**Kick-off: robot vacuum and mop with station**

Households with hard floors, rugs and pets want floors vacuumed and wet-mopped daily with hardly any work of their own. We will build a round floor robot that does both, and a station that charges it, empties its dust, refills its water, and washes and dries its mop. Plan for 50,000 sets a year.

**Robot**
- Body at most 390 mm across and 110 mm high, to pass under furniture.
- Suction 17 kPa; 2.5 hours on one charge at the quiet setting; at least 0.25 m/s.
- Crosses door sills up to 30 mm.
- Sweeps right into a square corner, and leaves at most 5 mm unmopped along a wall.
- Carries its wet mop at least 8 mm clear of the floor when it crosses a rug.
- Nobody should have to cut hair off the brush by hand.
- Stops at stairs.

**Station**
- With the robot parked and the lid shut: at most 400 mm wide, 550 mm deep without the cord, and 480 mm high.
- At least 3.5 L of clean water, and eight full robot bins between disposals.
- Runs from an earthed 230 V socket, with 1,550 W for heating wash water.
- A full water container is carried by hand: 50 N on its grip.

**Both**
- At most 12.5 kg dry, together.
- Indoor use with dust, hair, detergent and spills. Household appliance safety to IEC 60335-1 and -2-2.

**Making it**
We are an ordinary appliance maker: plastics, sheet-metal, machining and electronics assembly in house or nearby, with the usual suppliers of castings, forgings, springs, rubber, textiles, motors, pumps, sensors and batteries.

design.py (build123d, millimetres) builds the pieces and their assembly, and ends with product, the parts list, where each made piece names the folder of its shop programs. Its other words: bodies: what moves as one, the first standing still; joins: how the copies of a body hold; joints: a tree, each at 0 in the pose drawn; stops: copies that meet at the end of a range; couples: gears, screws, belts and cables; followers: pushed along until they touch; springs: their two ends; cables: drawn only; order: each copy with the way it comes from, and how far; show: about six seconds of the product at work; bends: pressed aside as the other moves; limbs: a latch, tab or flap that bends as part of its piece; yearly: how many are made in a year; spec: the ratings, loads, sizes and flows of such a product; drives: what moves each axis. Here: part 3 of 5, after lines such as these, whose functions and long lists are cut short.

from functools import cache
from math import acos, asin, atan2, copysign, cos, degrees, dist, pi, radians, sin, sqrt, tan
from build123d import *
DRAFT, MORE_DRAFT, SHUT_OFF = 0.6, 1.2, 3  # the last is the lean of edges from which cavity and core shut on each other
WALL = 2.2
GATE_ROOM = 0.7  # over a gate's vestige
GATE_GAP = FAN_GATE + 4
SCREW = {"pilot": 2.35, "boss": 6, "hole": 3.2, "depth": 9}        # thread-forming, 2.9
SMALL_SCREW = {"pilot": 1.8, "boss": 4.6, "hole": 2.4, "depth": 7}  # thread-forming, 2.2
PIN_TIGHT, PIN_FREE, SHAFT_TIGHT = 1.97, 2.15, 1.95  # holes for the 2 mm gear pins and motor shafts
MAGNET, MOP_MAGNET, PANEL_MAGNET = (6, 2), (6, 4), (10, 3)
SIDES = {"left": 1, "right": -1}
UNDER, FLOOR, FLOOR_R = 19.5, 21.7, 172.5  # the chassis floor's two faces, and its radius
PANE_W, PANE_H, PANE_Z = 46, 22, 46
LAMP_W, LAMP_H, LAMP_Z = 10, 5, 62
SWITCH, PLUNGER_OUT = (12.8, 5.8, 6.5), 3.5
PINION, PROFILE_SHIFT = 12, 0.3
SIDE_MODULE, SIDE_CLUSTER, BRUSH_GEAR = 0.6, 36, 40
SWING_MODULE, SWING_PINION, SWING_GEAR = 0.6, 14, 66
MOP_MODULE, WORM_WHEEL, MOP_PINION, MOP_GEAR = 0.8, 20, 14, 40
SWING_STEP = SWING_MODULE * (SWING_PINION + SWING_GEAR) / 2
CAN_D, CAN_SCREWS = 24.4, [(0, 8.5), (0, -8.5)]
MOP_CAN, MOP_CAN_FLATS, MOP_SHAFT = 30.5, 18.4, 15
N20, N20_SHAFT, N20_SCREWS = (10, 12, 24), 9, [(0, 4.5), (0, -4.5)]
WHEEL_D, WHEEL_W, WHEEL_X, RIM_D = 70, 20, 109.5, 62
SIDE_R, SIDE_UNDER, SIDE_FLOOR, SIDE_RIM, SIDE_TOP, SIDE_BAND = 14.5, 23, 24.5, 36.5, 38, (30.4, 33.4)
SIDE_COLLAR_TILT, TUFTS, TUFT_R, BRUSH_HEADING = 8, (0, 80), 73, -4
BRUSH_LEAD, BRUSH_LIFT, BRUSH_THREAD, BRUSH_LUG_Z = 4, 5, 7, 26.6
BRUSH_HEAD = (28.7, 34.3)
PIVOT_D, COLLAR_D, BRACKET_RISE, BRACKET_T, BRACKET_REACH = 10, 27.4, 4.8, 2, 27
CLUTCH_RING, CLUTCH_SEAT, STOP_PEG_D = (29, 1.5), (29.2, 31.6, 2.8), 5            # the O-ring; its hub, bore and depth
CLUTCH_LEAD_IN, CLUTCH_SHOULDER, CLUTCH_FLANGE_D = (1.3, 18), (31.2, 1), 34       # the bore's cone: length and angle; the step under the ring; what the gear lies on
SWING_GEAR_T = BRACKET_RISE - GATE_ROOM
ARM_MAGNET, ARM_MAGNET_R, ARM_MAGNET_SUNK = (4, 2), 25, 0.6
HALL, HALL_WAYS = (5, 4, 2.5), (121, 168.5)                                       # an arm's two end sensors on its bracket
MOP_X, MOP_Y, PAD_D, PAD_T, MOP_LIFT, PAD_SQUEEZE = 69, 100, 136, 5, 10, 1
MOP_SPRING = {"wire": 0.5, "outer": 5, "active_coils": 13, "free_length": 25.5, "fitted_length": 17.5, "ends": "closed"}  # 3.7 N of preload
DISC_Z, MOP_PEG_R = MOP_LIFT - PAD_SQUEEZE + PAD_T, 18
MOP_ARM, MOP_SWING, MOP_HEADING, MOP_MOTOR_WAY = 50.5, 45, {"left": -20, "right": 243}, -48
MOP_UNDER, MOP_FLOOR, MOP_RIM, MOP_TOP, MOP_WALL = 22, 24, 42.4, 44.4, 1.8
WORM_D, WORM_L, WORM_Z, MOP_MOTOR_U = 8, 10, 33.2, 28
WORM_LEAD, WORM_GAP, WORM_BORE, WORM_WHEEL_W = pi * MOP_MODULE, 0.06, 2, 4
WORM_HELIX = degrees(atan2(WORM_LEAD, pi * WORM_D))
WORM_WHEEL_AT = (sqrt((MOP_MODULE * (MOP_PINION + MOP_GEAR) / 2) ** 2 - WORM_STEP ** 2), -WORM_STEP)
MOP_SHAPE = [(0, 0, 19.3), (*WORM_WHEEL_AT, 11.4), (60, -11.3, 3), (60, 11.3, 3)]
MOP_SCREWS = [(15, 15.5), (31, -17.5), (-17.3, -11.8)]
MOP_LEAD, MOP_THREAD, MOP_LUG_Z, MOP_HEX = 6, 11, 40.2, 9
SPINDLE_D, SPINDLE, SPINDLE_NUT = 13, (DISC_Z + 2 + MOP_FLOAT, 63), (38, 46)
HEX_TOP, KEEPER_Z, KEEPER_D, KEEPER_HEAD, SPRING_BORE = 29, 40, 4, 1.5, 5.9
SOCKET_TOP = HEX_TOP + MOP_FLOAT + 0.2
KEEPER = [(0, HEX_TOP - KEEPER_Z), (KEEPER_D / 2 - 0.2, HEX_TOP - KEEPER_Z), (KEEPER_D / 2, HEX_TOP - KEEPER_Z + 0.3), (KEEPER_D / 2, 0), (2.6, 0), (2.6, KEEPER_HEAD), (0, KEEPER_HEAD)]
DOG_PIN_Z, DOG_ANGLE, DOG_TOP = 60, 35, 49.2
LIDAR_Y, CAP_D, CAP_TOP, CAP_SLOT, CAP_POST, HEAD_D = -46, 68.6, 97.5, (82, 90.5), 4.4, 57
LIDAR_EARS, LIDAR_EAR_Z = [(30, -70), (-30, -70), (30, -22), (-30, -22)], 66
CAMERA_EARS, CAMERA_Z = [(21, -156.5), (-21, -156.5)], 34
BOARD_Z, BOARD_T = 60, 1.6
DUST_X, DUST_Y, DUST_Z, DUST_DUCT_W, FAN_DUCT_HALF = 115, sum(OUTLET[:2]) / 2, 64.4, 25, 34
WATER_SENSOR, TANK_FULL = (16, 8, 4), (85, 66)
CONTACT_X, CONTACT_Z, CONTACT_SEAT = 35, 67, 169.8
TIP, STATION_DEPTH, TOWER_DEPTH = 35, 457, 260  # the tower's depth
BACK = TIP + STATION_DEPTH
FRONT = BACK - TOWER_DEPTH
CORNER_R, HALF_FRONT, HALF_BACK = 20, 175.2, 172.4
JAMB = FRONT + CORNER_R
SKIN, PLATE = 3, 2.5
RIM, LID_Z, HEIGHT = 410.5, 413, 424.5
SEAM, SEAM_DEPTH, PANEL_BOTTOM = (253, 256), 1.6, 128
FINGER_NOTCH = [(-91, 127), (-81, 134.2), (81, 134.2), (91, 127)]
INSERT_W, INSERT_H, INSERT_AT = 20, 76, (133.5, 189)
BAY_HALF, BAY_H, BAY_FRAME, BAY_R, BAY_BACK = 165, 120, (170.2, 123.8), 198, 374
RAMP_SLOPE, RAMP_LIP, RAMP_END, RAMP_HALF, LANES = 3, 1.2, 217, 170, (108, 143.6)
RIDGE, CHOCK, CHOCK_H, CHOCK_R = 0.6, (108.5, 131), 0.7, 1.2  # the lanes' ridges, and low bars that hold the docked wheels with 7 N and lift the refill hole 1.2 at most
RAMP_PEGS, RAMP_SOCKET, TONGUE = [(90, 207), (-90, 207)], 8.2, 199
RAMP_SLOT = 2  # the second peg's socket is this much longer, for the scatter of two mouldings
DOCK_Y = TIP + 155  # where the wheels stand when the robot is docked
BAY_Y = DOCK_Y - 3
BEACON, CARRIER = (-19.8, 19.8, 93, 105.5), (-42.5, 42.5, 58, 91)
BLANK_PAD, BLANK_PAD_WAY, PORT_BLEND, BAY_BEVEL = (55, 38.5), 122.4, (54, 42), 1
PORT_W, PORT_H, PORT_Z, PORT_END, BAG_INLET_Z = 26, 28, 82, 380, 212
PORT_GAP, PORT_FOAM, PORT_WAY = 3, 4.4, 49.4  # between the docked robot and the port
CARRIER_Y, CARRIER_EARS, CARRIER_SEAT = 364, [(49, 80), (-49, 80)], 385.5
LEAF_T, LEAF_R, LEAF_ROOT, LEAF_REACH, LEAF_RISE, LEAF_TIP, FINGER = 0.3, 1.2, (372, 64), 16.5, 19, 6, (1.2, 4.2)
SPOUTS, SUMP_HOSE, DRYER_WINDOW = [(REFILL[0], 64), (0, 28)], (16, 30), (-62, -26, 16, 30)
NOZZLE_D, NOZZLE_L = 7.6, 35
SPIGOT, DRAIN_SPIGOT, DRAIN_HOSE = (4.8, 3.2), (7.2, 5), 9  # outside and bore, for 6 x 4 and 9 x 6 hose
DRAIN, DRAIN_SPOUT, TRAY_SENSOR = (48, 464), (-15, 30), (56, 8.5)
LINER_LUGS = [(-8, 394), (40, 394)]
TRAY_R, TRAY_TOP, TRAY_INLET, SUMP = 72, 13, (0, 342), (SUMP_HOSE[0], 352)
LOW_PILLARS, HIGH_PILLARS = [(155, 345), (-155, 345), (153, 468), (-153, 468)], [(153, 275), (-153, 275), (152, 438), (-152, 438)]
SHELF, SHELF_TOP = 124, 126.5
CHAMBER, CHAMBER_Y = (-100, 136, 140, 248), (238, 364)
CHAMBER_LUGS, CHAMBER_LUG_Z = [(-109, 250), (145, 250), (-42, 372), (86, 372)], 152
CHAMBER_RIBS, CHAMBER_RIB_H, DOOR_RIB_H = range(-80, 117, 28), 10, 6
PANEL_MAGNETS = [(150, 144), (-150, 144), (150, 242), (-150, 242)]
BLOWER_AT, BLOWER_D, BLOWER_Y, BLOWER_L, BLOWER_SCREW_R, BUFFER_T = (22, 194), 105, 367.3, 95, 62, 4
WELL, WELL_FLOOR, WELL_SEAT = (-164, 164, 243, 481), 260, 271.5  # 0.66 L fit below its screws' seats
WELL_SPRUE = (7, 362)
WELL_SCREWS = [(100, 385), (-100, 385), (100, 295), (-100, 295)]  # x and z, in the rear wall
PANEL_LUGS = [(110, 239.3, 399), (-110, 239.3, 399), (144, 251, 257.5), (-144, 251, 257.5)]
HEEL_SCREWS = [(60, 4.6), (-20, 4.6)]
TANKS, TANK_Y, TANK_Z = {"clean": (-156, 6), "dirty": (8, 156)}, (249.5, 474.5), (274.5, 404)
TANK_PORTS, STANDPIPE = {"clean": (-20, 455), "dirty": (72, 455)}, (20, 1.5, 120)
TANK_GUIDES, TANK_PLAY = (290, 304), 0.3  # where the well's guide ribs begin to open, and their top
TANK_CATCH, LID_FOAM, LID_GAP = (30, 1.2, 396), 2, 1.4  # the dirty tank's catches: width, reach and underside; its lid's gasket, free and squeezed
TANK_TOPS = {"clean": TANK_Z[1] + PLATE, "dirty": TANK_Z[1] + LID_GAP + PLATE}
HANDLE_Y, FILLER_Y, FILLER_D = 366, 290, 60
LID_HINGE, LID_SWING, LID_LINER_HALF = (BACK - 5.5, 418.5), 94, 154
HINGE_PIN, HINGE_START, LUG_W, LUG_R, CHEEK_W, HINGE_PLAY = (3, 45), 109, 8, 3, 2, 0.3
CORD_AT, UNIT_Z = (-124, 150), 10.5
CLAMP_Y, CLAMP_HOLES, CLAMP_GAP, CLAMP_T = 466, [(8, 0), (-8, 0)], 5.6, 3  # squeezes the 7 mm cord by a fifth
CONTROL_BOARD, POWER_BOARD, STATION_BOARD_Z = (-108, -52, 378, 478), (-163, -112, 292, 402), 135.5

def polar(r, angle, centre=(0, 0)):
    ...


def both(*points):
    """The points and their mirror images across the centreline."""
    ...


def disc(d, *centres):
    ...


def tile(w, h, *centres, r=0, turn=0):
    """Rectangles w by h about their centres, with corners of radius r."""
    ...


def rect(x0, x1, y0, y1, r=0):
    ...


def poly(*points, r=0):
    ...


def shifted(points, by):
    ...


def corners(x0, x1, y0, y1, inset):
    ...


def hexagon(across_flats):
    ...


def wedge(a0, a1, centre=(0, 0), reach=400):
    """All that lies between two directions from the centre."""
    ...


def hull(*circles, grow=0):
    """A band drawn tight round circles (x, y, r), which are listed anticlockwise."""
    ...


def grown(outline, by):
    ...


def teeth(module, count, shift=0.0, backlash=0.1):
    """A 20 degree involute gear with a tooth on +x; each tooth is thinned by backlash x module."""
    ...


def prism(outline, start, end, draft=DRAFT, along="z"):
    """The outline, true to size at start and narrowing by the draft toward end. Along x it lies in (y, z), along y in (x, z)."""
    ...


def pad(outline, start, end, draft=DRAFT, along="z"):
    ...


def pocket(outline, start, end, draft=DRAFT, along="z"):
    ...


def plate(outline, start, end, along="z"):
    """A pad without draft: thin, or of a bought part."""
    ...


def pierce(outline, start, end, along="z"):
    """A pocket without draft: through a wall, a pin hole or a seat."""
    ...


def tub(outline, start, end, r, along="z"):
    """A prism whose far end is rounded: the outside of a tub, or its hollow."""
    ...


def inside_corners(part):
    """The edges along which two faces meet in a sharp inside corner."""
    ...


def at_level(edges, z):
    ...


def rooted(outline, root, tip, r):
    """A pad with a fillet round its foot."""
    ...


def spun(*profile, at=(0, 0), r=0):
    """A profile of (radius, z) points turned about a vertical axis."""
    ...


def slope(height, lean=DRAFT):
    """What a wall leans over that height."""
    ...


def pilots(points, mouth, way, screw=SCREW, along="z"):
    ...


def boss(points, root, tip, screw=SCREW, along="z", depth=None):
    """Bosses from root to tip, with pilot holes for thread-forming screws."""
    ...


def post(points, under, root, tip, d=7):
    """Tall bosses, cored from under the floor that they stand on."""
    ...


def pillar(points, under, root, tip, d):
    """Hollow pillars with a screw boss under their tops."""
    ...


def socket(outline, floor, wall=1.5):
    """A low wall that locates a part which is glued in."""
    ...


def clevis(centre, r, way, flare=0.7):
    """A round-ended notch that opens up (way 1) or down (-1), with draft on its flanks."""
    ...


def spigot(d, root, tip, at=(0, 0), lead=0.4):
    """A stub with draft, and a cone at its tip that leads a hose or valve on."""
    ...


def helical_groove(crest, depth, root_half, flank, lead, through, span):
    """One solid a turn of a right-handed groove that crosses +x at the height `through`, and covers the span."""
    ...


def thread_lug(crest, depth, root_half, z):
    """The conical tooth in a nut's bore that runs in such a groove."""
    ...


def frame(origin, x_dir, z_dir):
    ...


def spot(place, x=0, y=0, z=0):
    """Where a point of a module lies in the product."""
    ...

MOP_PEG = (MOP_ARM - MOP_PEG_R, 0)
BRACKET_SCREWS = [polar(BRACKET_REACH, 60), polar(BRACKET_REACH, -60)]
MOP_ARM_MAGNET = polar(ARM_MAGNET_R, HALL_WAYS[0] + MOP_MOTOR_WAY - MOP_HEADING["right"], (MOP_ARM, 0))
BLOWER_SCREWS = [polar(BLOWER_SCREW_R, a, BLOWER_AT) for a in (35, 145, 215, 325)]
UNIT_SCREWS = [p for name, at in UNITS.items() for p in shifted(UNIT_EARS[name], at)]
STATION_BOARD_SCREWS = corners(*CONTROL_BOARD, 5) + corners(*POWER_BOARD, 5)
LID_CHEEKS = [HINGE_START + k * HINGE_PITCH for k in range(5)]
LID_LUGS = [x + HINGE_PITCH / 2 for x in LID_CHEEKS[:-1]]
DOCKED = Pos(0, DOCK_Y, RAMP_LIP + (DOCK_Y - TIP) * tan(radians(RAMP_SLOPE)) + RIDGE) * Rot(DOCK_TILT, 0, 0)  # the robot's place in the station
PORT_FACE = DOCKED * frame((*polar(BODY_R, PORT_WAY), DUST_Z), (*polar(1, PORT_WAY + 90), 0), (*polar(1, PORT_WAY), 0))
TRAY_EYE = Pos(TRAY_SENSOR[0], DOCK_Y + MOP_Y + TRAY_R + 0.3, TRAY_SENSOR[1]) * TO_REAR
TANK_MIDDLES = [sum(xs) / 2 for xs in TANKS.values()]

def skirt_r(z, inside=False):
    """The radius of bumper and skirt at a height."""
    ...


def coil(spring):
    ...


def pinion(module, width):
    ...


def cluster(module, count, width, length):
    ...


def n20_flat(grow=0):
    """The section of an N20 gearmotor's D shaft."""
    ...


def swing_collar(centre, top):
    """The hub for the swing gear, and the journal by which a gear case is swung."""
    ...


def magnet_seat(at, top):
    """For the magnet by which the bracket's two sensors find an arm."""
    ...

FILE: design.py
def make_side_pinion():
    return pinion(SIDE_MODULE, 3.8)


@cache
def make_side_cluster():
    return cluster(SIDE_MODULE, SIDE_CLUSTER, 3.4, 7.2)


def make_brush_gear():
    bore = BRUSH_THREAD + 0.2
    with BuildPart() as gear:
        plate(teeth(SIDE_MODULE, BRUSH_GEAR, -PROFILE_SHIFT), SIDE_FLOOR + 0.2, 28.4)
        pad(disc(19.5), SIDE_FLOOR + 0.2, 18.8)
        pocket(disc(16.6) - disc(10.4), 18.8, BRUSH_LUG_Z - 0.4)
        pierce(disc(11), 18.8, 22)
        pocket(disc(bore), BRUSH_LUG_Z, 22, -DRAFT)
        pierce(disc(bore), BRUSH_LUG_Z, 28.4)
        add(thread_lug(BRUSH_THREAD / 2, 1, 0.5, BRUSH_LUG_Z))
    return gear.part


def make_brush_spindle():
    with BuildPart() as spindle:
        plate(disc(BRUSH_THREAD), 17, BRUSH_HEAD[0])
        for turn in helical_groove(BRUSH_THREAD / 2, 1, 0.5, 30, BRUSH_LEAD, BRUSH_LUG_Z, (17, BRUSH_LUG_Z - BRUSH_LEAD / 2)):
            add(turn, mode=Mode.SUBTRACT)
        # The groove ends in a seat for the gear's lug, which drives it as a dog. The head stays 0.3 off the gear, so the thread can't tighten.
        add(thread_lug(BRUSH_THREAD / 2, 1.15, 0.44, BRUSH_LUG_Z), mode=Mode.SUBTRACT)
        plate(disc(8), *BRUSH_HEAD)
        plate(tile(3.4, 3.4, turn=45), 17, 14.4)
        pilots([(0, 0)], 14.4, 1, SMALL_SCREW)
        pocket(disc(2.6), BRUSH_HEAD[1], 23)
    return spindle.part


def tuft_z(r):
    """The height of the tufts' underside."""
    return 0.1 + (TUFT_R - r) * 13.6 / (TUFT_R - 10)


def make_side_brush():  # its tufts end on the floor
    with BuildPart() as brush:
        add(spun((0, 11.5), (6.5, 11.5), (9.8, 12.2), (11.4, 13.5), (11.6, 17.8), (10.1, 17.8), (9.9, 13.7), (4.4, 13.5), (4.2, 17), (0, 17)))
        cone = spun(*[(r, tuft_z(r)) for r in (10.6, TUFT_R)], (TUFT_R, tuft_z(TUFT_R) + 1.4), (28, tuft_z(28) + 1.5), (10.6, tuft_z(10.6) + 1.8))
        for a in TUFTS:
            arm = poly((10, -3), (28, -1.8), (TUFT_R + 1, -5), (TUFT_R + 1, 5), (28, 1.8), (10, 3))
            parts = Sketch() + [poly((40, side * 0.75 - 0.25), (TUFT_R + 2, side * 1.9 - 0.6), (TUFT_R + 2, side * 1.9 + 0.6), (40, side * 0.75 + 0.25)) for side in (1, -1)]
            add(cone & prism(Rot(0, 0, a) * (arm - parts), 0, 20, 0))
        pierce(tile(3.4, 3.4, turn=45), 14.4, 17)
        pierce(disc(4.6), 11.5, 13.4)
        pierce(disc(SMALL_SCREW["hole"]), 13.4, 14.4)
    return brush.part


def make_felt_ring():  # drags on the spindle, so that it climbs when the motor reverses
    with BuildPart() as ring:
        plate(disc(16) - disc(7.6), 0, 4)
    return ring.part


def make_swing_bracket():
    motor = (SWING_STEP, 0)
    with BuildPart() as bracket:
        plate(hull((0, 0, COLLAR_D / 2 + 3), (*BRACKET_SCREWS[1], 4), (*motor, 8.5), (*BRACKET_SCREWS[0], 4)), 0, BRACKET_T)
        plate(hull((0, 0, COLLAR_D / 2 + 2), *[(*polar(ARM_MAGNET_R - 0.5, a), 5) for a in HALL_WAYS]), 0, BRACKET_T)
        for a in HALL_WAYS:
            pierce(tile(HALL[0] + 0.1, HALL[1] + 0.1, polar(ARM_MAGNET_R, a), turn=a), BRACKET_T / 2, BRACKET_T)
        pierce(disc(COLLAR_D + 0.25) + disc(4.1, motor) + disc(1.8, *shifted(N20_SCREWS, motor)) + disc(SCREW["hole"], *BRACKET_SCREWS), 0, BRACKET_T)
    return bracket.part


def make_swing_pinion():
    with BuildPart() as gear:
        plate(teeth(SWING_MODULE, SWING_PINION, backlash=0.2) - n20_flat(0.02), 0, 3)
    return gear.part


@cache
def make_swing_gear():  # grips its hub through an O-ring, which slips when the arm is knocked
    (hub, bore, depth), (length, angle) = CLUTCH_SEAT, CLUTCH_LEAD_IN
    with BuildPart() as gear:
        plate(teeth(SWING_MODULE, SWING_GEAR) - disc(hub + 0.2), 0, SWING_GEAR_T)
        pierce(disc(bore), 0, depth)
        pocket(disc(bore), length, 0, -angle)
        fillet(at_level(gear.edges(), length), 1)
    return gear.part


# ---------------------------------------------------------------- mops


def mop_outline():
    return hull(*MOP_SHAPE) + disc(SMALL_SCREW["boss"] + 0.6, *MOP_SCREWS)


@cache
def make_mop_case():
    pivot, face = (MOP_ARM, 0), MOP_MOTOR_U
    with BuildPart() as case:
        plate(mop_outline(), MOP_UNDER, MOP_FLOOR)
        pad(hull(*MOP_SHAPE), MOP_FLOOR, MOP_RIM)
        add(tub(hull(*MOP_SHAPE, grow=-MOP_WALL), MOP_RIM, MOP_FLOOR, MOP_WALL / 2), mode=Mode.SUBTRACT)
        boss(MOP_SCREWS, MOP_FLOOR, MOP_RIM, SMALL_SCREW, depth=10)
        pilots(MOP_SCREWS, MOP_UNDER, 1, SMALL_SCREW)
        plate(disc(PIVOT_D, pivot) - disc(PIVOT_D - 3.4, pivot) + disc(STOP_PEG_D, MOP_PEG), MOP_UNDER, UNDER)
        rooted(disc(21.6), MOP_FLOOR, 33, MOP_WALL / 2)
        pocket(disc(18.2), 33, MOP_FLOOR)
        pierce(disc(SPINDLE_D + 0.6), MOP_UNDER, MOP_FLOOR)
        rooted(disc(5.4, WORM_WHEEL_AT), MOP_FLOOR, WORM_Z - WORM_WHEEL_W / 2 - 0.1, MOP_WALL / 2)
        pierce(disc(PIN_TIGHT, WORM_WHEEL_AT), 27.5, MOP_RIM)
        pocket(rect(60, 64, 4, 8), MOP_RIM, WORM_Z + 4)  # for the left motor's lead
        pocket(tile(4, 11, *[(u, side * 17) for u in (44, 51, 58) for side in (1, -1)]), MOP_RIM, WORM_Z - 4)  # cool the motor
        # the motor's cradle
        add(prism(rect(face - 1.8, face, -5.5, 16), MOP_FLOOR, MOP_RIM - 1) - prism(clevis((0, WORM_Z), 3.3, 1), face - 3, face + 1, 0, "x"))
        pad(rect(face + 10, face + 11.8, -17.5, -CAN_D / 2) + rect(face + 10, face + 11.8, CAN_D / 2, 15), MOP_FLOOR, MOP_RIM - 1)
    return case.part


@cache
def make_mop_lid():
    pivot, roof = (MOP_ARM, 0), SPINDLE[1] + 1
    with BuildPart() as lid:
        pad(mop_outline() + disc(CLUTCH_FLANGE_D, pivot), MOP_RIM, MOP_TOP)
        swing_collar(pivot, MOP_TOP)
        magnet_seat(MOP_ARM_MAGNET, MOP_TOP)
        pad(disc(19), MOP_TOP, roof + 1.6)
        pocket(disc(15.4), MOP_RIM, roof)
        plate(disc(5, WORM_WHEEL_AT), MOP_TOP, MOP_TOP + 0.6)
        pierce(disc(2.05, WORM_WHEEL_AT), MOP_RIM, 43.7)
        pierce(disc(SMALL_SCREW["hole"], *MOP_SCREWS), MOP_RIM, MOP_TOP)
        pierce(disc(23, pivot) - tile(5, 30, pivot), MOP_RIM, MOP_TOP)  # vents; the rear one lets the leads down to the motor's terminals
    return lid.part


def worm_thread():
    """Crest radius, depth, and half the groove's width at its root."""
    return WORM_D / 2 + MOP_MODULE, 2.25 * MOP_MODULE, (WORM_LEAD / 2 + WORM_GAP) / 2 - 1.25 * MOP_MODULE * tan(radians(20))


@cache
def make_worm():
    crest, depth, root_half = worm_thread()
    with BuildPart() as worm:
        plate(disc(2 * crest) - disc(WORM_BORE), 0, WORM_L)
        for turn in helical_groove(crest, depth, root_half, 20, WORM_LEAD, WORM_L / 2, (0, WORM_L)):
            add(turn, mode=Mode.SUBTRACT)
    return worm.part


@cache
def make_worm_wheel():  # its teeth are helical, at the worm's lead angle, and run in grease
    low, high = WORM_Z - WORM_WHEEL_W / 2, WORM_Z + WORM_WHEEL_W / 2
    twist = degrees(WORM_WHEEL_W * tan(radians(WORM_HELIX)) / (MOP_MODULE * WORM_WHEEL / 2))
    flank = Rot(0, 0, -twist / 2) * teeth(MOP_MODULE, WORM_WHEEL).face()
    with BuildPart() as gear:
        add(Pos(0, 0, low) * Solid.extrude_linear_with_rotation(flank, (0, 0, 0), (0, 0, WORM_WHEEL_W), twist))
        pad(disc(13.6), high, 38.1, 2 * MORE_DRAFT)
        pad(teeth(MOP_MODULE, MOP_PINION, PROFILE_SHIFT), 38.1, MOP_RIM - 0.3, 0.8)
        pocket(disc(10) - disc(5.6), low, 36.3, MORE_DRAFT)
        pocket(disc(PIN_FREE + 0.15), MOP_RIM, low)
    return gear.part


@cache
def make_mop_gear():
    low, high = SPINDLE_NUT
    with BuildPart() as gear:
        plate(teeth(MOP_MODULE, MOP_GEAR, -PROFILE_SHIFT), 38.4, MOP_RIM - 0.3)
        pierce(disc(25) - disc(15), MOP_LUG_Z + 0.3, MOP_RIM)
        pad(disc(15.1), MOP_LUG_Z, high)
        pad(disc(19.6), 38.4, 33.1)
        pad(disc(18), 33.1, 27.3)
        pocket(disc(SPINDLE_D + 0.6), 27.3, low)
        for end in (low, high):
            pocket(disc(MOP_THREAD + 0.2), MOP_LUG_Z, end, -DRAFT)
        add(thread_lug(MOP_THREAD / 2, 1.4, 0.6, MOP_LUG_Z))
        # with the pad down, this dog drives the spindle's cross pin, and the thread carries no torque
        plate((disc(14.9) - disc(MOP_THREAD + 0.4)) & wedge(-DOG_ANGLE, DOG_ANGLE, (1.02 / sin(radians(DOG_ANGLE)), 0)), high, DOG_TOP)
    return gear.part


@cache
def make_right_mop_spindle():
    bottom, top = SPINDLE
    with BuildPart() as spindle:
        plate(disc(MOP_THREAD), SPINDLE_NUT[0], top)
        for turn in helical_groove(MOP_THREAD / 2, 1.4, 0.6, 30, MOP_LEAD, MOP_LUG_Z + MOP_LEAD * DOG_ANGLE / 360, (SPINDLE_NUT[0], top)):
            add(turn, mode=Mode.SUBTRACT)
        plate(disc(SPINDLE_D), bottom, SPINDLE_NUT[0])
        pocket(hexagon(MOP_HEX + 0.25), bottom, SOCKET_TOP)
        pocket(disc(SPRING_BORE), top, KEEPER_Z)  # for keeper and spring, which bears on the cross pin
        pocket(disc(KEEPER_D + 0.35), KEEPER_Z, SOCKET_TOP)
        pierce(disc(PIN_TIGHT, (0, DOG_PIN_Z)), -MOP_THREAD, MOP_THREAD, "x")
    return spindle.part


def make_left_mop_spindle():
    """The pads turn against each other, so this one has a left-handed groove."""
    return mirror(make_right_mop_spindle(), Plane.XZ)


def make_mop_keeper():  # the disc hangs on it by its magnet, and the spring presses both down
    with BuildPart() as keeper:
        add(spun(*KEEPER))
    return keeper.part


def make_mop_spring():
    return coil(MOP_SPRING)


def make_mop_disc():
    under, tip = DISC_Z, HEX_TOP
    with BuildPart() as carrier:
        plate(disc(PAD_D - 4), under, under + 2)
        plate(disc(PAD_D - 4) - disc(PAD_D - 7), under + 2, under + 2.7)
        plate(disc(32) - disc(28.6), under, under - 2.6)
        pad(hexagon(MOP_HEX), under + 2, tip)
        pocket(disc(5.2), under, tip - MOP_MAGNET[1] - 1.4)
        pierce(disc(MOP_MAGNET[0] + 0.1), tip, tip - MOP_MAGNET[1])
        for a in range(0, 360, 30):  # the water drips through these slots onto the pad
            pierce(tile(35, 9, polar(45, a), r=4.5, turn=a), under, under + 2)
    return carrier.part


def make_mop_pad():
    with BuildPart() as cloth:
        plate(disc(PAD_D) - disc(33), 0, PAD_T)
    return cloth.part


# ---------------------------------------------------------------- station: skin


def tower(inset=0):
    """The tower's plan, which narrows toward the rear by the housing's draft."""
    front, back = (HALF_FRONT - inset, FRONT + inset), (HALF_BACK - inset, BACK - inset)
    return poly((-front[0], front[1]), front, back, (-back[0], back[1]), r=CORNER_R - inset)


BEHIND_JAMB, BEFORE_JAMB = (-200, 200, JAMB, 600), (-200, 200, 0, JAMB - 0.15)


def well_face(z):
    """How far the tank well's outer faces stand in from its top outline at a height."""
    return slope(RIM - z)


def panel_lug_holes():
    """The screw holes in the upper panel's lugs, each pair with the way that its slide draws."""
    return [(name, prism(disc(SCREW["hole"], *[lug[:2] for lug in lugs]), lugs[0][2] - 4 * way, lugs[0][2] + 40 * way, 0)) for name, lugs, way in (("+Z", PANEL_LUGS[:2], 1), ("-Z", PANEL_LUGS[2:], -1))]


def make_housing():
    with BuildPart() as housing:
        plate((tower() - tower(SKIN)) & rect(*BEHIND_JAMB), 0, RIM)
        pierce(tower(-1) - tower(SEAM_DEPTH), *SEAM)
        vents = tile(3, 60, *[(BLOWER_AT[0] + x, BLOWER_AT[1]) for x in range(-48, 49, 8)], r=1.5) + tile(3, 36, *[(x, 50) for x in range(-100, -35, 8)], r=1.5)
        pierce(vents + disc(10, CORD_AT) + disc(SCREW["hole"], *HEEL_SCREWS, *WELL_SCREWS), BACK - SKIN, BACK, "y")
    return housing.part


def front_panel(low, high):
    """A panel that wraps the tower's two front corners."""
    return prism((tower() - tower(SKIN)) & rect(*BEFORE_JAMB), low, high, 0) & prism(rect(-200, 200, low, high), JAMB, FRONT - 1, along="y")


def make_upper_panel():
    with BuildPart() as panel:
        add(front_panel(SEAM[0] + 0.1, RIM))
        add(prism(tower(-1) - tower(SEAM_DEPTH), SEAM[0], SEAM[1] + 0.2, 0) - prism(rect(-200, 200, SEAM[1] - 0.1, RIM), JAMB, FRONT - 1, along="y"), mode=Mode.SUBTRACT)
        for x, y, z in PANEL_LUGS:  # screwed to the tank well from below
            rise = slope(y - FRONT - SKIN)
            pad(rect(x - 5, x + 5, z - PLATE - rise, z + rise), FRONT + SKIN, y + 3.2, along="y")
        add([solid for _, holes in panel_lug_holes() for solid in holes.solids()], mode=Mode.SUBTRACT)
    return panel.part


def insert_outline(inset=0, at=(0, 0)):
    return tile(INSERT_W - 2 * inset, INSERT_H - 2 * inset, at, r=INSERT_W)


def make_lower_panel():
    inner = FRONT + SKIN
    with BuildPart() as panel:
        add(front_panel(PANEL_BOTTOM, SEAM[0]))
        pierce(poly(*FINGER_NOTCH, (FINGER_NOTCH[-1][0], 120), (FINGER_NOTCH[0][0], 120), r=3), FRONT, inner, "y")
        pierce(insert_outline(-0.1, INSERT_AT), FRONT, FRONT + SKIN / 2, "y")
        pierce(insert_outline(1.9, INSERT_AT), FRONT, inner, "y")
        plate(disc(PANEL_MAGNET[0] + 3.2, *PANEL_MAGNETS), inner, CHAMBER_Y[0], "y")
        pierce(disc(PANEL_MAGNET[0] + 0.1, *PANEL_MAGNETS), CHAMBER_Y[0], CHAMBER_Y[0] - PANEL_MAGNET[1], "y")
        # As the bag chamber's door it has ribs, and two lips that prop the chamber's mouth against the suction
        low, high = CHAMBER[2] + PLATE + 0.3, CHAMBER[3] - PLATE - 0.3
        lips = tile(CHAMBER_RIBS[-1] - CHAMBER_RIBS[0] + 6, 1.8, *[(sum(CHAMBER[:2]) / 2, z) for z in (low + 0.9, high - 0.9)])
        pad(lips + tile(1.6, high - low - 1, *[(x, (low + high) / 2) for x in CHAMBER_RIBS]), inner, inner + DOOR_RIB_H, along="y")
    return panel.part


def make_panel_insert():
    with BuildPart() as insert:
        plate(insert_outline(), 0, SKIN / 2)
        plate(insert_outline(2), 0, -SKIN / 2)
    return insert.part


def lid_pin_holes():
    return [(name, prism(disc(HINGE_PIN[0] - 0.06, LID_HINGE), side * 190, side * (HINGE_START - CHEEK_W), 0, "x")) for name, side in (("+X", 1), ("-X", -1))]


def liner_outline():
    return rect(-LID_LINER_HALF, LID_LINER_HALF, WELL[2] + 6, WELL[3] - 50, r=12)


def make_station_lid():
    under = HEIGHT - PLATE
    y, z = LID_HINGE
    with BuildPart() as lid:
        pad(tower(-0.2), HEIGHT, LID_Z, 1.2)
        chamfer(lid.faces().sort_by(Axis.Z)[-1].edges(), 0.5)
        add(tub(tower(SKIN - 0.3), LID_Z, under, 0.7), mode=Mode.SUBTRACT)  # a larger fillet would sink the top
        pad(tile(6.6, 2, *both((169.3, 300))), under, RIM)  # feet
        locating = grown(liner_outline(), 1.4) - grown(liner_outline(), 0.1) - rect(-GATE_GAP / 2, GATE_GAP / 2, WELL_SPRUE[1], BACK)
        plate(locating, under, under - 1.5)  # locates the liner, and is open at its gate
        # hinge: five ribs a side take the pin, and lead the moment at the stop into the plate
        for x, _ in both(*[(x, y) for x in LID_CHEEKS]):
            rooted(tile(CHEEK_W, 54, (x, BACK - 29)), under, z - 4.5, CHEEK_W / 2)
        pocket(tile(LUG_W + 2 * HINGE_PLAY + 0.2, 8, *both(*[(x, y + 4) for x in LID_LUGS])), LID_Z, under)
        pierce(tile(2 * LID_LINER_HALF - 4, 8, (0, y + 4)), LID_Z, LID_Z + 1)  # lets the rear edge swing past the rim
        add([hole for _, hole in lid_pin_holes()], mode=Mode.SUBTRACT)
    return lid.part


def make_lid_liner():
    with BuildPart() as liner:
        pad(liner_outline(), HEIGHT - PLATE, RIM + 0.5)
        add(tub(grown(liner_outline(), -WALL), HEIGHT - PLATE, RIM + 0.5 + PLATE, WALL / 2), mode=Mode.SUBTRACT)
    return liner.part


# ---------------------------------------------------------------- station: bay


def tray_outline(grow=0):
    return tile(2 * (MOP_X + TRAY_R + grow), 2 * (TRAY_R + grow), (0, DOCK_Y + MOP_Y), r=TRAY_R + grow)


def make_station_base():
    with BuildPart() as base:
        plate((tower(SKIN + 0.1) & rect(*BEHIND_JAMB)) + rect(-160, 160, TONGUE, JAMB + 20, r=8), 0, PLATE)
        plate((tray_outline(2.3) - tray_outline(0.3)) & rect(-200, 200, RAMP_END + 8, 335), PLATE, PLATE + 3)
        plate(tile(WATER_SENSOR[0], 2.4, spot(TRAY_EYE, z=WATER_SENSOR[2] / 2)[:2]), PLATE, TRAY_SENSOR[1] - WATER_SENSOR[1] / 2)
        pad(disc(8, *RAMP_PEGS), PLATE, PLATE + 4)
        pocket(disc(4, *RAMP_PEGS), 0, PLATE + 2)
        pillar(LOW_PILLARS, 0, PLATE, SHELF, 18)
        boss(UNIT_SCREWS + LINER_LUGS, PLATE, UNIT_Z)
        for x, z in HEEL_SCREWS:
            pad(rect(x - 2.9, x + 2.9, BACK - 13.2, BACK - SKIN - 0.1), PLATE, z + 2.9)
        pilots(HEEL_SCREWS, BACK - SKIN, -1, along="y")
    return base.part


def ramp_z(y):
    return RAMP_LIP + (y - TIP) * tan(radians(RAMP_SLOPE))


def make_ramp():
    wedge_under = lambda drop: prism(poly((TIP - 5, -10), (RAMP_END + 5, -10), *[(y, ramp_z(y) - drop) for y in (RAMP_END + 5, TIP - 5)]), -180, 180, 0, "x")
    outline = lambda inset: rect(inset - RAMP_HALF, RAMP_HALF - inset, TIP + inset, 400, r=40 - inset) & rect(-200, 200, 0, RAMP_END - inset)
    hollow = TIP + 50
    with BuildPart() as ramp:
        add(prism(outline(0), 0, 15) & wedge_under(0))
        lanes = rect(*LANES, TIP + 0.4, RAMP_END - 1) + rect(*[-x for x in LANES], TIP + 0.4, RAMP_END - 1)
        ridges = tile(400, 4, *[(0, y) for y in range(TIP + 6, RAMP_END - 2, 8)])
        add((prism(lanes & ridges, 0.5, 15, 0) & (wedge_under(-RIDGE) - wedge_under(0.3))).solids())
        ahead = sqrt((WHEEL_D / 2 + CHOCK_R) ** 2 - (WHEEL_D / 2 - CHOCK_H + CHOCK_R) ** 2)
        _, y, z = spot(DOCKED, 0, -ahead, CHOCK_H - CHOCK_R)
        ends = rect(*CHOCK, y - 5, y + 5) + rect(*[-x for x in CHOCK], y - 5, y + 5)
        add((prism(hull((y, z, CHOCK_R), (y, z - 3, CHOCK_R + 0.2)), -150, 150, 0, "x") & prism(ends, z - 3, z + 5)).solids())
        cells = (outline(SKIN) & rect(-200, 200, hollow, 400)) - tile(2, 400, *[(x, 0) for x in (-126, -63, 0, 63, 126)])
        add((prism(cells, 0, 15) & wedge_under(SKIN)).solids(), mode=Mode.SUBTRACT)
        pierce(rect(-160.4, 160.4, TONGUE - 0.4, 400), 0, PLATE)
        sockets = lambda d: disc(d, RAMP_PEGS[0]) + tile(d + RAMP_SLOT, d, RAMP_PEGS[1], r=d / 2)
        add((prism(sockets(RAMP_SOCKET + 3.4) - sockets(RAMP_SOCKET), PLATE, 15, -DRAFT) & wedge_under(1)).solids())
    return ramp.part


def make_wash_tray():
    floor = PLATE + 1.8
    centres = both((MOP_X, DOCK_Y + MOP_Y))
    ways = [degrees(atan2(TRAY_INLET[1] - y, TRAY_INLET[0] - x)) for x, y in centres]
    channel = lambda r: Sketch() + [hull((*TRAY_INLET, r), (*polar(22, way, centre), r)) for way, centre in zip(ways, centres)]
    under_pads = DOCKED * prism(rect(-200, 200, 0, 200), 0, -40, 0)
    with BuildPart() as tray:
        pad(tray_outline(), TRAY_TOP, PLATE)
        pocket(tray_outline(-1.8), TRAY_TOP, floor)
        # The nozzle fills a channel that runs under both pads; they close its top and soak, and two ribs each wring them out.
        ribs = Sketch() + [tile(46, 1.8, polar(42, way + a, centre), turn=way + a, r=0.9) for way, centre in zip(ways, centres) for a in (120, 240)]
        add((prism(ribs + channel(4), floor, 25) & under_pads).solids())
        pocket(channel(2.4), 25, floor)
        pad(tile(9, 1.6, (0, TRAY_INLET[1] - 4.2)), floor, SPOUTS[1][1] + 3)  # breaks the jet
        pad(disc(2.4, *[polar(7.5, a, SUMP) for a in range(130, 420, 28)]), floor, TRAY_TOP)  # a comb keeps hair from the waste hose
    return tray.part


def bay_room(grow=0, start=JAMB - 1):
    """The room for the robot's rear half."""
    mouth = prism(rect(-BAY_HALF - grow, BAY_HALF + grow, -30, BAY_H + grow, r=5 + grow), start, BAY_BACK + grow, along="y")
    return mouth & prism(disc(2 * (BAY_R + grow), (0, BAY_Y)), -40, 140, 0)


def port_outline(grow=0, z=PORT_Z):
    return tile(PORT_W + 2 * grow, PORT_H + 2 * grow, (DUST_X, z), r=8 + grow)


def docked_skirt(grow):
    return DOCKED * spun((0, 0), (skirt_r(0) + grow, 0), (skirt_r(BAY_H) + grow, BAY_H), (0, BAY_H))


def make_port_gasket():
    with BuildPart() as gasket:
        plate(tile(43, 34.4, r=12) - tile(35, 26.4, r=8), -10, 10)
        add(PORT_FACE.inverse() * docked_skirt(PORT_GAP), mode=Mode.INTERSECT)
        add(PORT_FACE.inverse() * docked_skirt(PORT_GAP - PORT_FOAM), mode=Mode.SUBTRACT)
    return gasket.part


def slotted_lug(x, y, root, z):
    """A lug that stands out toward +y, with an open slot for its screw."""
    rise = slope(y - root)
    lug = prism(rect(x - 6.5, x + 6.5, z - rise, z + PLATE + rise), root, y + 5, along="y")
    return lug - prism(clevis((x, y), SCREW["hole"] / 2, 1), z - 1, z + 4, 0)

def make_bay_liner():
    wall, half, top = BAY_BACK + PLATE, *BAY_FRAME
    arc = lambda r: prism(disc(2 * r, (0, BAY_Y)), 0, 140, 0)
    on_wall = lambda way: frame((*polar(BAY_R, way, (0, BAY_Y)), PORT_Z), (*polar(1, way + 90), 0), (*polar(-1, way), 0))
    blank = on_wall(BLANK_PAD_WAY) * prism(tile(*BLANK_PAD, r=11), -1, 5, 45)
    blend = on_wall(degrees(acos((DUST_X + 2) / BAY_R))) * prism(tile(*PORT_BLEND, r=14), -1, 5, 45)
    with BuildPart() as liner:
        add(bay_room(PLATE, JAMB))
        plate(rect(-half, half, PLATE, top), JAMB, JAMB + PLATE, "y")
        add(bay_room(), mode=Mode.SUBTRACT)
        pocket(rect(-BAY_HALF - BAY_BEVEL, BAY_HALF + BAY_BEVEL, -30, BAY_H + BAY_BEVEL, r=5 + BAY_BEVEL), JAMB, JAMB + 2 * BAY_BEVEL, 45, "y")
        for raised in (blank, blend):
            add(raised & (arc(BAY_R + 0.5) - arc(BAY_R - 1.5)))
        # the dust port's snout carries a gasket to the robot's skirt; its tube goes on to the riser
        add(prism(port_outline(3.4), 358, 290, along="y") & (arc(BAY_R + 1) - docked_skirt(PORT_GAP)))
        add(prism(port_outline(2), PORT_END, 330, -DRAFT, "y") - arc(BAY_R + 1))
        pocket(port_outline(0.4), 295, PORT_END + 1, along="y")
        boss(CARRIER_EARS, wall, CARRIER_SEAT, along="y")
        pad(grown(rect(*DRYER_WINDOW), 2), wall, wall + 8, along="y")
        pocket(rect(*DRYER_WINDOW), BAY_BACK, wall + 8, along="y")
        for x, y in LINER_LUGS:
            add(slotted_lug(x, y, wall, UNIT_Z))
        pierce(grown(rect(*BEACON, r=4), 0.2) + grown(rect(*CARRIER, r=4), 0.3) + disc(NOZZLE_D + 0.1, *SPOUTS), BAY_BACK, wall, "y")
        pierce(disc(7, SUMP_HOSE) + disc(DRAIN_HOSE + 0.4, DRAIN_SPOUT) + disc(4, TRAY_SENSOR), BAY_BACK, wall, "y")
        pierce(rect(-200, 200, 0, 600), -50, PLATE)
    return liner.part


def make_beacon_window():
    wall = BAY_BACK + PLATE
    with BuildPart() as window:
        pad(rect(*BEACON, r=4), wall, BAY_BACK - 3, along="y")
        plate(rect(BEACON[0] - 4, BEACON[1] + 4, BEACON[2] - 1.5, BEACON[3] + 4, r=4), wall, wall + 1.5, "y")
        pocket(grown(rect(*BEACON, r=4), -1.5), wall + 1.5, BAY_BACK - 1.5, along="y")
    return window.part


def make_contact_carrier():
    low = LEAF_ROOT[1] + LEAF_RISE
    with BuildPart() as carrier:
        pad(rect(*CARRIER, r=4), CARRIER_SEAT + 2, CARRIER_Y, along="y")
        plate(tile(2 * CARRIER_EARS[0][0] + 9, 10, (0, CARRIER_EARS[0][1]), r=4) - disc(SCREW["hole"], *CARRIER_EARS), CARRIER_SEAT, CARRIER_SEAT + 2, "y")
        pocket(grown(rect(*CARRIER, r=4), -1.5), CARRIER_SEAT + 2, CARRIER_Y + 1.8, along="y")
        boss(both((CONTACT_X, LEAF_ROOT[1])), CARRIER_Y + 1.8, LEAF_ROOT[0], SMALL_SCREW, "y", 6.8)
        pad(tile(2 * FINGER[1], 1.3, *both((CONTACT_X, low - 4))), CARRIER_Y + 1.8, LEAF_ROOT[0] + 0.25, along="y")  # the leaves press on these ribs
        pierce(tile(2 * FINGER[1] + 1, LEAF_TIP + 0.6, *both((CONTACT_X, low + LEAF_TIP / 2 - 0.1))), CARRIER_Y, CARRIER_Y + 1.8, "y")
    return carrier.part


def make_contact_leaf():
    """Its root lies in the xy plane; it runs along y, steps up along z, and ends in two fingers."""
    t = LEAF_T
    with BuildPart() as leaf:
        with BuildSketch(Plane.YZ) as section:
            Polygon((-4, 0), (LEAF_RISE + t, 0), (LEAF_RISE + t, LEAF_REACH), (LEAF_RISE + LEAF_TIP, LEAF_REACH), (LEAF_RISE + LEAF_TIP, LEAF_REACH + t),
                    (LEAF_RISE, LEAF_REACH + t), (LEAF_RISE, t), (-4, t), align=None)
            at = lambda *points: [v for v in section.vertices() if any(dist((v.X, v.Y), p) < 0.01 for p in points)]
            fillet(at((LEAF_RISE + t, 0), (LEAF_RISE, LEAF_REACH + t)), LEAF_R + t)
            fillet(at((LEAF_RISE, t), (LEAF_RISE + t, LEAF_REACH)), LEAF_R)
        extrude(amount=FINGER[1], both=True)
        pierce(disc(SMALL_SCREW["hole"]) + rect(-FINGER[0], FINGER[0], LEAF_RISE - 8, 40), -1, 20)
    return leaf.part


def make_nozzle():
    with BuildPart() as nozzle:
        plate(disc(11), -1.5, 0)
        pad(disc(NOZZLE_D), 0, 19)
        pad(disc(4.4), 19, NOZZLE_L)
        add(spigot(SPIGOT[0], -1.5, -10))
        pocket(disc(2.9), -10, 17)
        pocket(disc(2.3), NOZZLE_L, 17)
    return nozzle.part


# ---------------------------------------------------------------- station: emptying


def make_shelf():
    with BuildPart() as shelf:
        plate(tower(SKIN + 0.1), SHELF, SHELF_TOP)
        pad(tower(1.2) & rect(*BEFORE_JAMB), SHELF_TOP, SHELF, 20)  # the strip under the lower panel
        plate((tower(1.2) - tower(SKIN + 0.1)) & rect(*BEFORE_JAMB), SHELF_TOP, PANEL_BOTTOM - 0.1)
        pillar(HIGH_PILLARS, SHELF, SHELF_TOP, WELL_FLOOR, 18)
        post(CHAMBER_LUGS, SHELF, SHELF_TOP, CHAMBER_LUG_Z)
        boss(STATION_BOARD_SCREWS, SHELF_TOP, STATION_BOARD_Z)
        pierce(disc(SCREW["hole"], *LOW_PILLARS) + rect(DUST_X - 21, DUST_X + 21, PORT_END - 6, PORT_END + 38, r=3), SHELF, SHELF_TOP)
        post(shifted(CLAMP_HOLES, (CORD_AT[0], CLAMP_Y)), SHELF, SHELF_TOP, CORD_AT[1] + CLAMP_GAP / 2)
        pad(tile(11, 1.8, (CORD_AT[0], CLAMP_Y)), CORD_AT[1] - CLAMP_GAP / 2, SHELF_TOP, -DRAFT)  # the cord is clamped on this rib
        mains_slot = rect(-140, -114, 410, 426, r=4)
        pad(grown(mains_slot, 1.6) - mains_slot, SHELF_TOP, SHELF_TOP + 6)  # a kerb keeps water off the heater's lead
        pierce(rect(-48, 92, 470, 485, r=4) + mains_slot, SHELF, SHELF_TOP)  # for hoses and leads
        pocket(tile(GATE_GAP, 4, (0, JAMB + 2), r=1), SHELF, SHELF + GATE_ROOM)  # over the bay liner's gate
    return shelf.part


def make_cord_clamp():
    with BuildPart() as clamp:
        pad(tile(23, 12, r=1.5), 0, 7)
        pocket(tile(30, 8), 7, CLAMP_T)
        pierce(disc(SCREW["hole"], *CLAMP_HOLES), 0, CLAMP_T)
    return clamp.part


def chamber_wing(side):
    """The front face of the wall that closes the corner between the chamber's flange and the housing."""
    return [(side * 162, CHAMBER_Y[0]), (side * (HALF_FRONT - SKIN - 0.8), JAMB)]


def make_bag_chamber():
    front, back = CHAMBER_Y
    outline = rect(*CHAMBER, r=10)
    with BuildPart() as chamber:
        plate(rect(-162, 162, SHELF_TOP, SEAM[0] + 1), front, front + PLATE, "y")
        plate(rect(*CHAMBER[:2], SEAM[0], CHAMBER[3] + CHAMBER_RIB_H), front, front + PLATE, "y")
        add(tub(outline, front, back, 1.5 * PLATE, "y"))
        ribs = tile(3.4, CHAMBER[3] - CHAMBER[2] + 2 * CHAMBER_RIB_H, *[(x, sum(CHAMBER[2:]) / 2) for x in CHAMBER_RIBS])
        pad(ribs, front + PLATE, back - 8, 0.55, "y")  # roof and floor bear 17 kPa by these
        fillet(inside_corners(chamber.part), PLATE / 2)
        add(tub(grown(outline, -PLATE), front, back - PLATE, PLATE / 2, "y"), mode=Mode.SUBTRACT)
        for side in SIDES.values():
            add(prism(poly(*chamber_wing(side), *shifted(chamber_wing(side)[::-1], (-side * 3, 0))), 0, 300, 0) & prism(rect(-200, 200, SHELF_TOP, SEAM[0] + 1), front, back, along="y"))
        plate(disc(PANEL_MAGNET[0] + 3.2, *PANEL_MAGNETS), front + PLATE, front + PANEL_MAGNET[1] + 1.6, "y")
        pierce(disc(PANEL_MAGNET[0] + 0.1, *PANEL_MAGNETS), front, front + PANEL_MAGNET[1], "y")
        for x, y in CHAMBER_LUGS:
            add(slotted_lug(x, y, back if y > back else front + PLATE, CHAMBER_LUG_Z))
        pad(port_outline(2, BAG_INLET_Z), PORT_END, back, -DRAFT, "y")
        pad(port_outline(1.6, BAG_INLET_Z), back - PLATE, back - 12, along="y")
        pocket(port_outline(-0.2, BAG_INLET_Z), back - 12, PORT_END, along="y")
        plate(disc(81, BLOWER_AT) - disc(78, BLOWER_AT), back - PLATE, back - PLATE - 3, "y")  # grips the motor filter
        boss(BLOWER_SCREWS, back, back + 9, along="y")
        pierce(disc(44, BLOWER_AT) - tile(2, 50, *shifted([(x, 0) for x in range(-16, 17, 8)], BLOWER_AT)), back - PLATE, back, "y")
    return chamber.part


def make_chamber_gasket():
    outline = rect(*CHAMBER, r=10)
    with BuildPart() as gasket:
        plate(grown(outline, 3) - grown(outline, -PLATE), 0, 4)
    return gasket.part


def make_motor_buffer():
    with BuildPart() as ring:
        plate(disc(68) - disc(46), 0, BUFFER_T)
    return ring.part


def make_motor_cover():
    """Along z, from the motor's inlet face."""
    mouth, step, end = CHAMBER_Y[1] + 9 - BLOWER_Y, 42, BLOWER_L + BUFFER_T - 0.7
    ears = shifted(BLOWER_SCREWS, (-BLOWER_AT[0], -BLOWER_AT[1]))
    with BuildPart() as cover:
        plate(hull(*[(*p, 5) for p in ears]) - disc(SCREW["hole"], *ears), mouth, mouth + PLATE)
        pad(disc(BLOWER_D + 6), mouth, step + WALL)
        pad(disc(78), step + WALL, end + WALL)
        pocket(disc(BLOWER_D + 1.4), mouth, step)
        pocket(disc(73.6), step, end)
        pierce(disc(9, *[polar(45.5, a) for a in range(0, 360, 20)]), step, step + WALL)
        pierce(disc(9, (0, 0), *[polar(14, a) for a in range(0, 360, 60)]), end, end + WALL)
    return cover.part


def riser_outline(grow=0):
    return tile(PORT_W + 12 + 2 * grow, BAG_INLET_Z - PORT_Z + PORT_H + 12 + 2 * grow, (DUST_X, (BAG_INLET_Z + PORT_Z) / 2), r=14 + grow)


def make_riser():
    with BuildPart() as duct:
        add(tub(riser_outline(), PORT_END - 1, PORT_END + 28, 3, "y"))
        add(tub(riser_outline(-2), PORT_END - 1, PORT_END + 26, 1, "y"), mode=Mode.SUBTRACT)
    return duct.part


def make_riser_lid():
    with BuildPart() as lid:
        plate(riser_outline() - port_outline(2.08) - port_outline(2.08, BAG_INLET_Z), PORT_END - 3.5, PORT_END - 1, "y")
        plate(riser_outline(-2.1) - riser_outline(-3.3), PORT_END - 1, PORT_END + 0.8, "y")
    return lid.part


# ---------------------------------------------------------------- station: water


def well_room():
    return tub(grown(rect(*WELL, r=14), -PLATE), RIM, WELL_FLOOR + PLATE, PLATE / 2)


def well_holes():
    """The hinge's pin holes, each with the way that its slide draws."""
    return [(name, prism(disc(HINGE_PIN[0] + 0.2, LID_HINGE), side * HINGE_START, side * 190, 0, "x")) for name, side in (("+X", 1), ("-X", -1))]


def tank_guides():
    """Ribs on the well's walls and along its divider, which lead each tank onto its spigot."""
    floor, (neck, top), divider = WELL_FLOOR + PLATE, TANK_GUIDES, (TANKS["clean"][1] + TANKS["dirty"][0]) / 2
    rows = (TANK_Y[0] + 45, TANK_Y[1] - 45)
    fins = tile(8, 1.4, *both(*[(WELL[1] - 6.6, y) for y in rows])) + tile(1.4, 7, *[(x + dx, y) for x in TANK_MIDDLES for dx in (-30, 30) for y in (WELL[2] + 6.1, WELL[3] - 6.1)])
    with BuildPart() as guides:
        pad(fins, top, floor, -DRAFT)
        pad(tile(6, 1.4, *[(divider, y) for y in rows]) + rect(divider - 0.7, divider + 0.7, *rows), neck + 4, floor, -DRAFT)
        for name in TANKS:
            outline = can_outline(name, slope(TANK_Z[1] - neck) - TANK_PLAY)
            pocket(outline, neck, floor)
            pocket(outline, neck, top + 1, -20)
    return guides.part


def make_tank_well():
    floor, ports = WELL_FLOOR + PLATE, list(TANK_PORTS.values())
    y, z = LID_HINGE
    with BuildPart() as well:
        add(tub(rect(*WELL, r=14), RIM, WELL_FLOOR, 1.5 * PLATE))
        plate(tower(SKIN + 0.1), RIM - PLATE, RIM)
        fillet(inside_corners(well.part), PLATE / 2)
        add(well_room(), mode=Mode.SUBTRACT)
        pad(tile(1.5, 190, *[(x + dx, 350) for x in TANK_MIDDLES for dx in (-45, 45)]), TANK_Z[0], floor, -DRAFT)  # the tanks stand on these
        fillet(inside_corners(well.part), 0.75)
        add(tank_guides().solids())
        for at in ports:
            add([spigot(8.3, floor, TANK_Z[0] + 9, at, 1.2), spigot(SPIGOT[0], WELL_FLOOR, WELL_FLOOR - 10, at)])
        pocket(disc(4.2, *ports), TANK_Z[0] + 9, floor)
        pocket(disc(SPIGOT[1], *ports), WELL_FLOOR - 10, floor)
        pad(disc(4.2, WELL_SPRUE), WELL_FLOOR, WELL_FLOOR - 10)
        # A spill leaves by the drain, to the wash tray. The floor's screws sit on bosses above it, and all other screw holes are blind.
        add(spigot(DRAIN_SPIGOT[0], WELL_FLOOR, WELL_FLOOR - 10, DRAIN))
        pocket(disc(DRAIN_SPIGOT[1], DRAIN), floor, WELL_FLOOR - 10)
        pad(disc(7, *HIGH_PILLARS), WELL_SEAT, floor, -DRAFT)
        pocket(disc(SCREW["hole"], *HIGH_PILLARS), WELL_SEAT, WELL_FLOOR, -DRAFT)
        for point in WELL_SCREWS:
            boss([point], WELL[3] - well_face(point[1]) - 0.5, BACK - SKIN, along="y", depth=8)
        for x, front, seat in PANEL_LUGS:
            if seat > WELL_FLOOR:
                pad(disc(SCREW["boss"], (x, front)) + rect(x - 1, x + 1, front, WELL[2] + 1), RIM - PLATE, seat)
            else:
                plate(disc(SCREW["boss"], (x, front)), seat, WELL_FLOOR + 1)
                pad(disc(SCREW["boss"], (x, front)), floor, seat + 10)
            pocket(disc(SCREW["pilot"], (x, front)), seat, seat + 8)
        # the hinge's lugs, whose backs stop the lid, each over a rib
        lugs = both(*[(x, y) for x in LID_LUGS])
        add((prism(hull((y, z, LUG_R), (y, RIM - 1, LUG_R + 0.15)), -160, 160, 0, "x") & prism(tile(LUG_W, 10, *lugs), RIM, HEIGHT)).solids())
        pad(tile(1.6, 8.6, *shifted(lugs, (0, -2.1))), RIM - PLATE, RIM - 16)
        pocket(tile(1.8, 2.4, *[(x + dx, y) for x, y in lugs for dx in (-1.9, 1.9)]), RIM - PLATE, z - LUG_R)
        add([solid for _, hole in well_holes() for solid in hole.solids()], mode=Mode.SUBTRACT)
    return well.part


def can_outline(name, inset=0):
    return grown(rect(*TANKS[name], *TANK_Y, r=14), -inset) if inset else rect(*TANKS[name], *TANK_Y, r=14)


def water_can(name):
    low, high = TANK_Z
    with BuildPart() as tank:
        add(tub(can_outline(name), high, low, 1.5 * PLATE))
        add(tub(can_outline(name, PLATE), high, low + PLATE, PLATE / 2), mode=Mode.SUBTRACT)
        if name == "dirty":
            socket(disc(STANDPIPE[0], TANK_PORTS[name]), low + PLATE)
            width, reach, catch = TANK_CATCH
            pad(tile(width + 4, 2 * reach, *[(TANK_MIDDLES[1], y) for y in TANK_Y]), high, catch)
        pierce(disc(13.3, TANK_PORTS[name]), low + PLATE, low)
    return tank.part


def lid_plate(name):
    """What both tanks' lids have: plate, tongue, the room for the fingers under the handle, and a vent."""
    middle, top = sum(TANKS[name]) / 2, TANK_TOPS[name]
    plate(can_outline(name), top - PLATE, top)
    pad(can_outline(name, PLATE + 0.1) - can_outline(name, PLATE + 1.7), top - PLATE, TANK_Z[1] - 4)
    rooted(tile(100, 76, (middle, HANDLE_Y), r=14), top - PLATE, top - 26, PLATE / 2)
    add(tub(tile(100 - 2 * PLATE, 76 - 2 * PLATE, (middle, HANDLE_Y), r=14 - PLATE), top, top - 26 + PLATE, PLATE / 2), mode=Mode.SUBTRACT)
    pierce(disc(2, (middle, FILLER_Y + 34)), top - PLATE, top)


def latch_windows():
    """Through these the core forms the barbs of the dirty tank's lid."""
    width, reach, catch = TANK_CATCH
    return [prism(tile(width + 0.4, reach, (TANK_MIDDLES[1], y + way * (reach / 2 + 0.15))), catch - 0.05, RIM + 20, -SHUT_OFF) for y, way in zip(TANK_Y, (-1, 1))]


def make_clean_tank():
    return water_can("clean")


def make_dirty_tank():
    return water_can("dirty")


def make_clean_tank_lid():
    with BuildPart() as lid:
        lid_plate("clean")
        pierce(disc(FILLER_D, (TANK_MIDDLES[0], FILLER_Y)), TANK_Z[1], TANK_TOPS["clean"])
    return lid.part


def make_dirty_tank_lid():  # comes right off by its two latches, so that the tank can be poured out and scrubbed
    (width, reach, catch), middle, top = TANK_CATCH, TANK_MIDDLES[1], TANK_TOPS["dirty"]
    root = reach + 2.3
    latch = [(0.1, top - PLATE), (root, top - PLATE), (reach + 1.6, catch - 4), (reach + 0.5, catch - 4), (0.25, catch - 0.6)]
    with BuildPart() as lid:
        lid_plate("dirty")
        plate(tile(width + 14, 2 * root, *[(middle, y) for y in TANK_Y], r=2), top - PLATE, top)
        for y, way in zip(TANK_Y, (-1, 1)):
            add(prism(poly(*[(y + way * out, z) for out, z in latch]), middle - width, middle + width, 0, "x") & prism(tile(width, 20, (middle, y)), top - PLATE, catch - 5))
        add(latch_windows(), mode=Mode.SUBTRACT)
    return lid.part


def make_tank_gasket():
    with BuildPart() as gasket:
        plate(can_outline("dirty") - can_outline("dirty", PLATE), 0, LID_FOAM)
    return gasket.part


def make_standpipe():  # waste water falls in from above the full level, so none can run back
    d, wall, length = STANDPIPE
    with BuildPart() as pipe:
        plate(disc(d) - disc(d - 2 * wall), 0, length)
    return pipe.part


def make_tank_handle():
    with BuildPart() as handle:
        plate(tile(124, 20, r=6), 0, PLATE)
        pad(tile(92, 20, r=6), 0, -8)
        pocket(tile(88, 16, r=4), -8, 0)
    return handle.part


def make_filler_cap():
    r = FILLER_D / 2
    with BuildPart() as cap:
        add(spun((r + 3, 0), (r + 3, 2), (r - 2, 2), (r - 2.4, -5), (0, -5), (0, -7), (r - 0.8, -7), (r + 0.2, -4), (r + 0.2, 0)))
        pad(tile(44, 2.4, r=1.2), -5, 3)
    return cap.part


def make_control_board():
    with BuildPart() as board:
        plate(rect(*CONTROL_BOARD) - disc(SCREW["hole"], *corners(*CONTROL_BOARD, 5)), 0, BOARD_T)
    return board.part


# ---------------------------------------------------------------- bought parts


def turned(*profile):
    with BuildPart() as part:
        add(spun(*profile))
    return part.part


def solid(*blocks, holes=()):
    """A bought unit's outside: blocks and holes, each (outline, from, to) and the axis if that isn't z."""
    with BuildPart() as unit:
        for block in blocks:
            plate(*block)
        for hole in holes:
            pierce(*hole)
    return unit.part


def make_tapping_screw(d, length):  # ISO 7049 pan head
    head, height = {2.2: (4.2, 1.83), 2.9: (5.5, 2.4)}[d]
    return turned((0, -length), (0.3, -length), (d / 2, 0.8 * d - length), (d / 2, 0), (head / 2, 0), (head / 2, 0.58 * height), (head / 3, height), (0, height))


def make_machine_screw(d, length):  # ISO 7045 pan head
    head, height = {1.6: (3.2, 1.3), 2: (4, 1.6), 3: (5.6, 2.4)}[d]
    return turned((0, -length), (0.38 * d, -length), (d / 2, 0.12 * d - length), (d / 2, 0), (head / 2, 0), (head / 2, 0.45 * height), (0.3 * head, height), (0, height))


def make_pin(d, length):  # ISO 2338
    return turned((0, 0), (0.4 * d, 0), (d / 2, 0.1 * d), (d / 2, length - 0.1 * d), (0.4 * d, length), (0, length))


def make_ring(bore, d, height):
    return solid((disc(d) - disc(bore), 0, height))


def make_o_ring(bore, cord):
    with BuildPart() as ring:
        Torus((bore + cord) / 2, cord / 2)
    return ring.part


def make_magnet(d, h):
    r = d / 2
    return turned((0, 0), (r - 0.15, 0), (r, 0.2), (r, h - 0.2), (r - 0.15, h), (0, h))


def make_can_motor(length, thread, encoder=False):
    tail = [(disc(22), -length, -length - 3.5)] * encoder
    return solid((disc(CAN_D), 0, -length), (disc(6.4), 0, 1.5), *tail, holes=[(disc(2.05), 1.5, -10), (disc(thread, *CAN_SCREWS), 0, -3.5)])


def make_mop_motor():
    return solid((disc(CAN_D - 0.2) & tile(30, MOP_CAN_FLATS), 0, -MOP_CAN), (disc(6.4), 2.2, -MOP_CAN - 2.6), holes=[(disc(2.05), 2.2, -10)])


def make_motor_shaft(length):  # 2 mm, drawn at the mean of its knurl
    return solid((disc(2.014), -10, length))


def make_gearmotor():
    can = disc(N20[1]) & tile(N20[0], 20)
    return solid((tile(*N20[:2]), 0, -9), (can, -9, -N20[2]), (disc(4), 0, 0.6), holes=[(disc(3.05), 0.6, -4), (disc(1.6, *N20_SCREWS), 0, -2.5)])


def make_gearmotor_shaft():
    return solid((disc(3), -4, 1), (n20_flat(), 1, N20_SHAFT))


def make_switch():
    return solid((tile(*SWITCH[:2]), 0, -SWITCH[2]), holes=[(disc(2.1), 0, -5)])


def make_plunger():
    return turned((0, -2), (1, -2), (1, PLUNGER_OUT - 0.4), (0.6, PLUNGER_OUT), (0, PLUNGER_OUT))


def make_lidar_base():
    ears = shifted(LIDAR_EARS, (0, -LIDAR_Y))
    plates = tile(68, 8, (0, 24), (0, -24), r=4) - disc(SCREW["hole"], *ears)
    return solid((disc(66), 62, 72.5), (hull((0, 0, 18), (-46, 0, 13)), 62, 72.5), (plates, LIDAR_EAR_Z - 2, LIDAR_EAR_Z), (disc(30), 72.5, 78))


def make_lidar_head():
    with BuildPart() as head:
        add(spun((15.1, 73), (HEAD_D / 2, 73), (HEAD_D / 2, 91), (HEAD_D / 2 - 2, 93), (0, 93), (0, 78), (15.1, 78)))
        pierce(disc(7, (-14, 86.3)) + disc(8, (14, 86.3)), -HEAD_D, -21, "y")  # laser and lens
    return head.part


def make_camera():
    y = CAMERA_EARS[0][1]
    ears = tile(50, 8, (0, y), r=3) - disc(SCREW["hole"], *CAMERA_EARS)
    return solid((tile(30, 8, (0, y)), CAMERA_Z, 68), (ears, CAMERA_Z, CAMERA_Z + 2), (disc(8, (0, PANE_Z)) + tile(6, 3, (0, LAMP_Z)), y - 4, y - 5.5, "y"))


def make_wall_sensor():
    return solid((tile(14, 30, r=2), 0, -5))
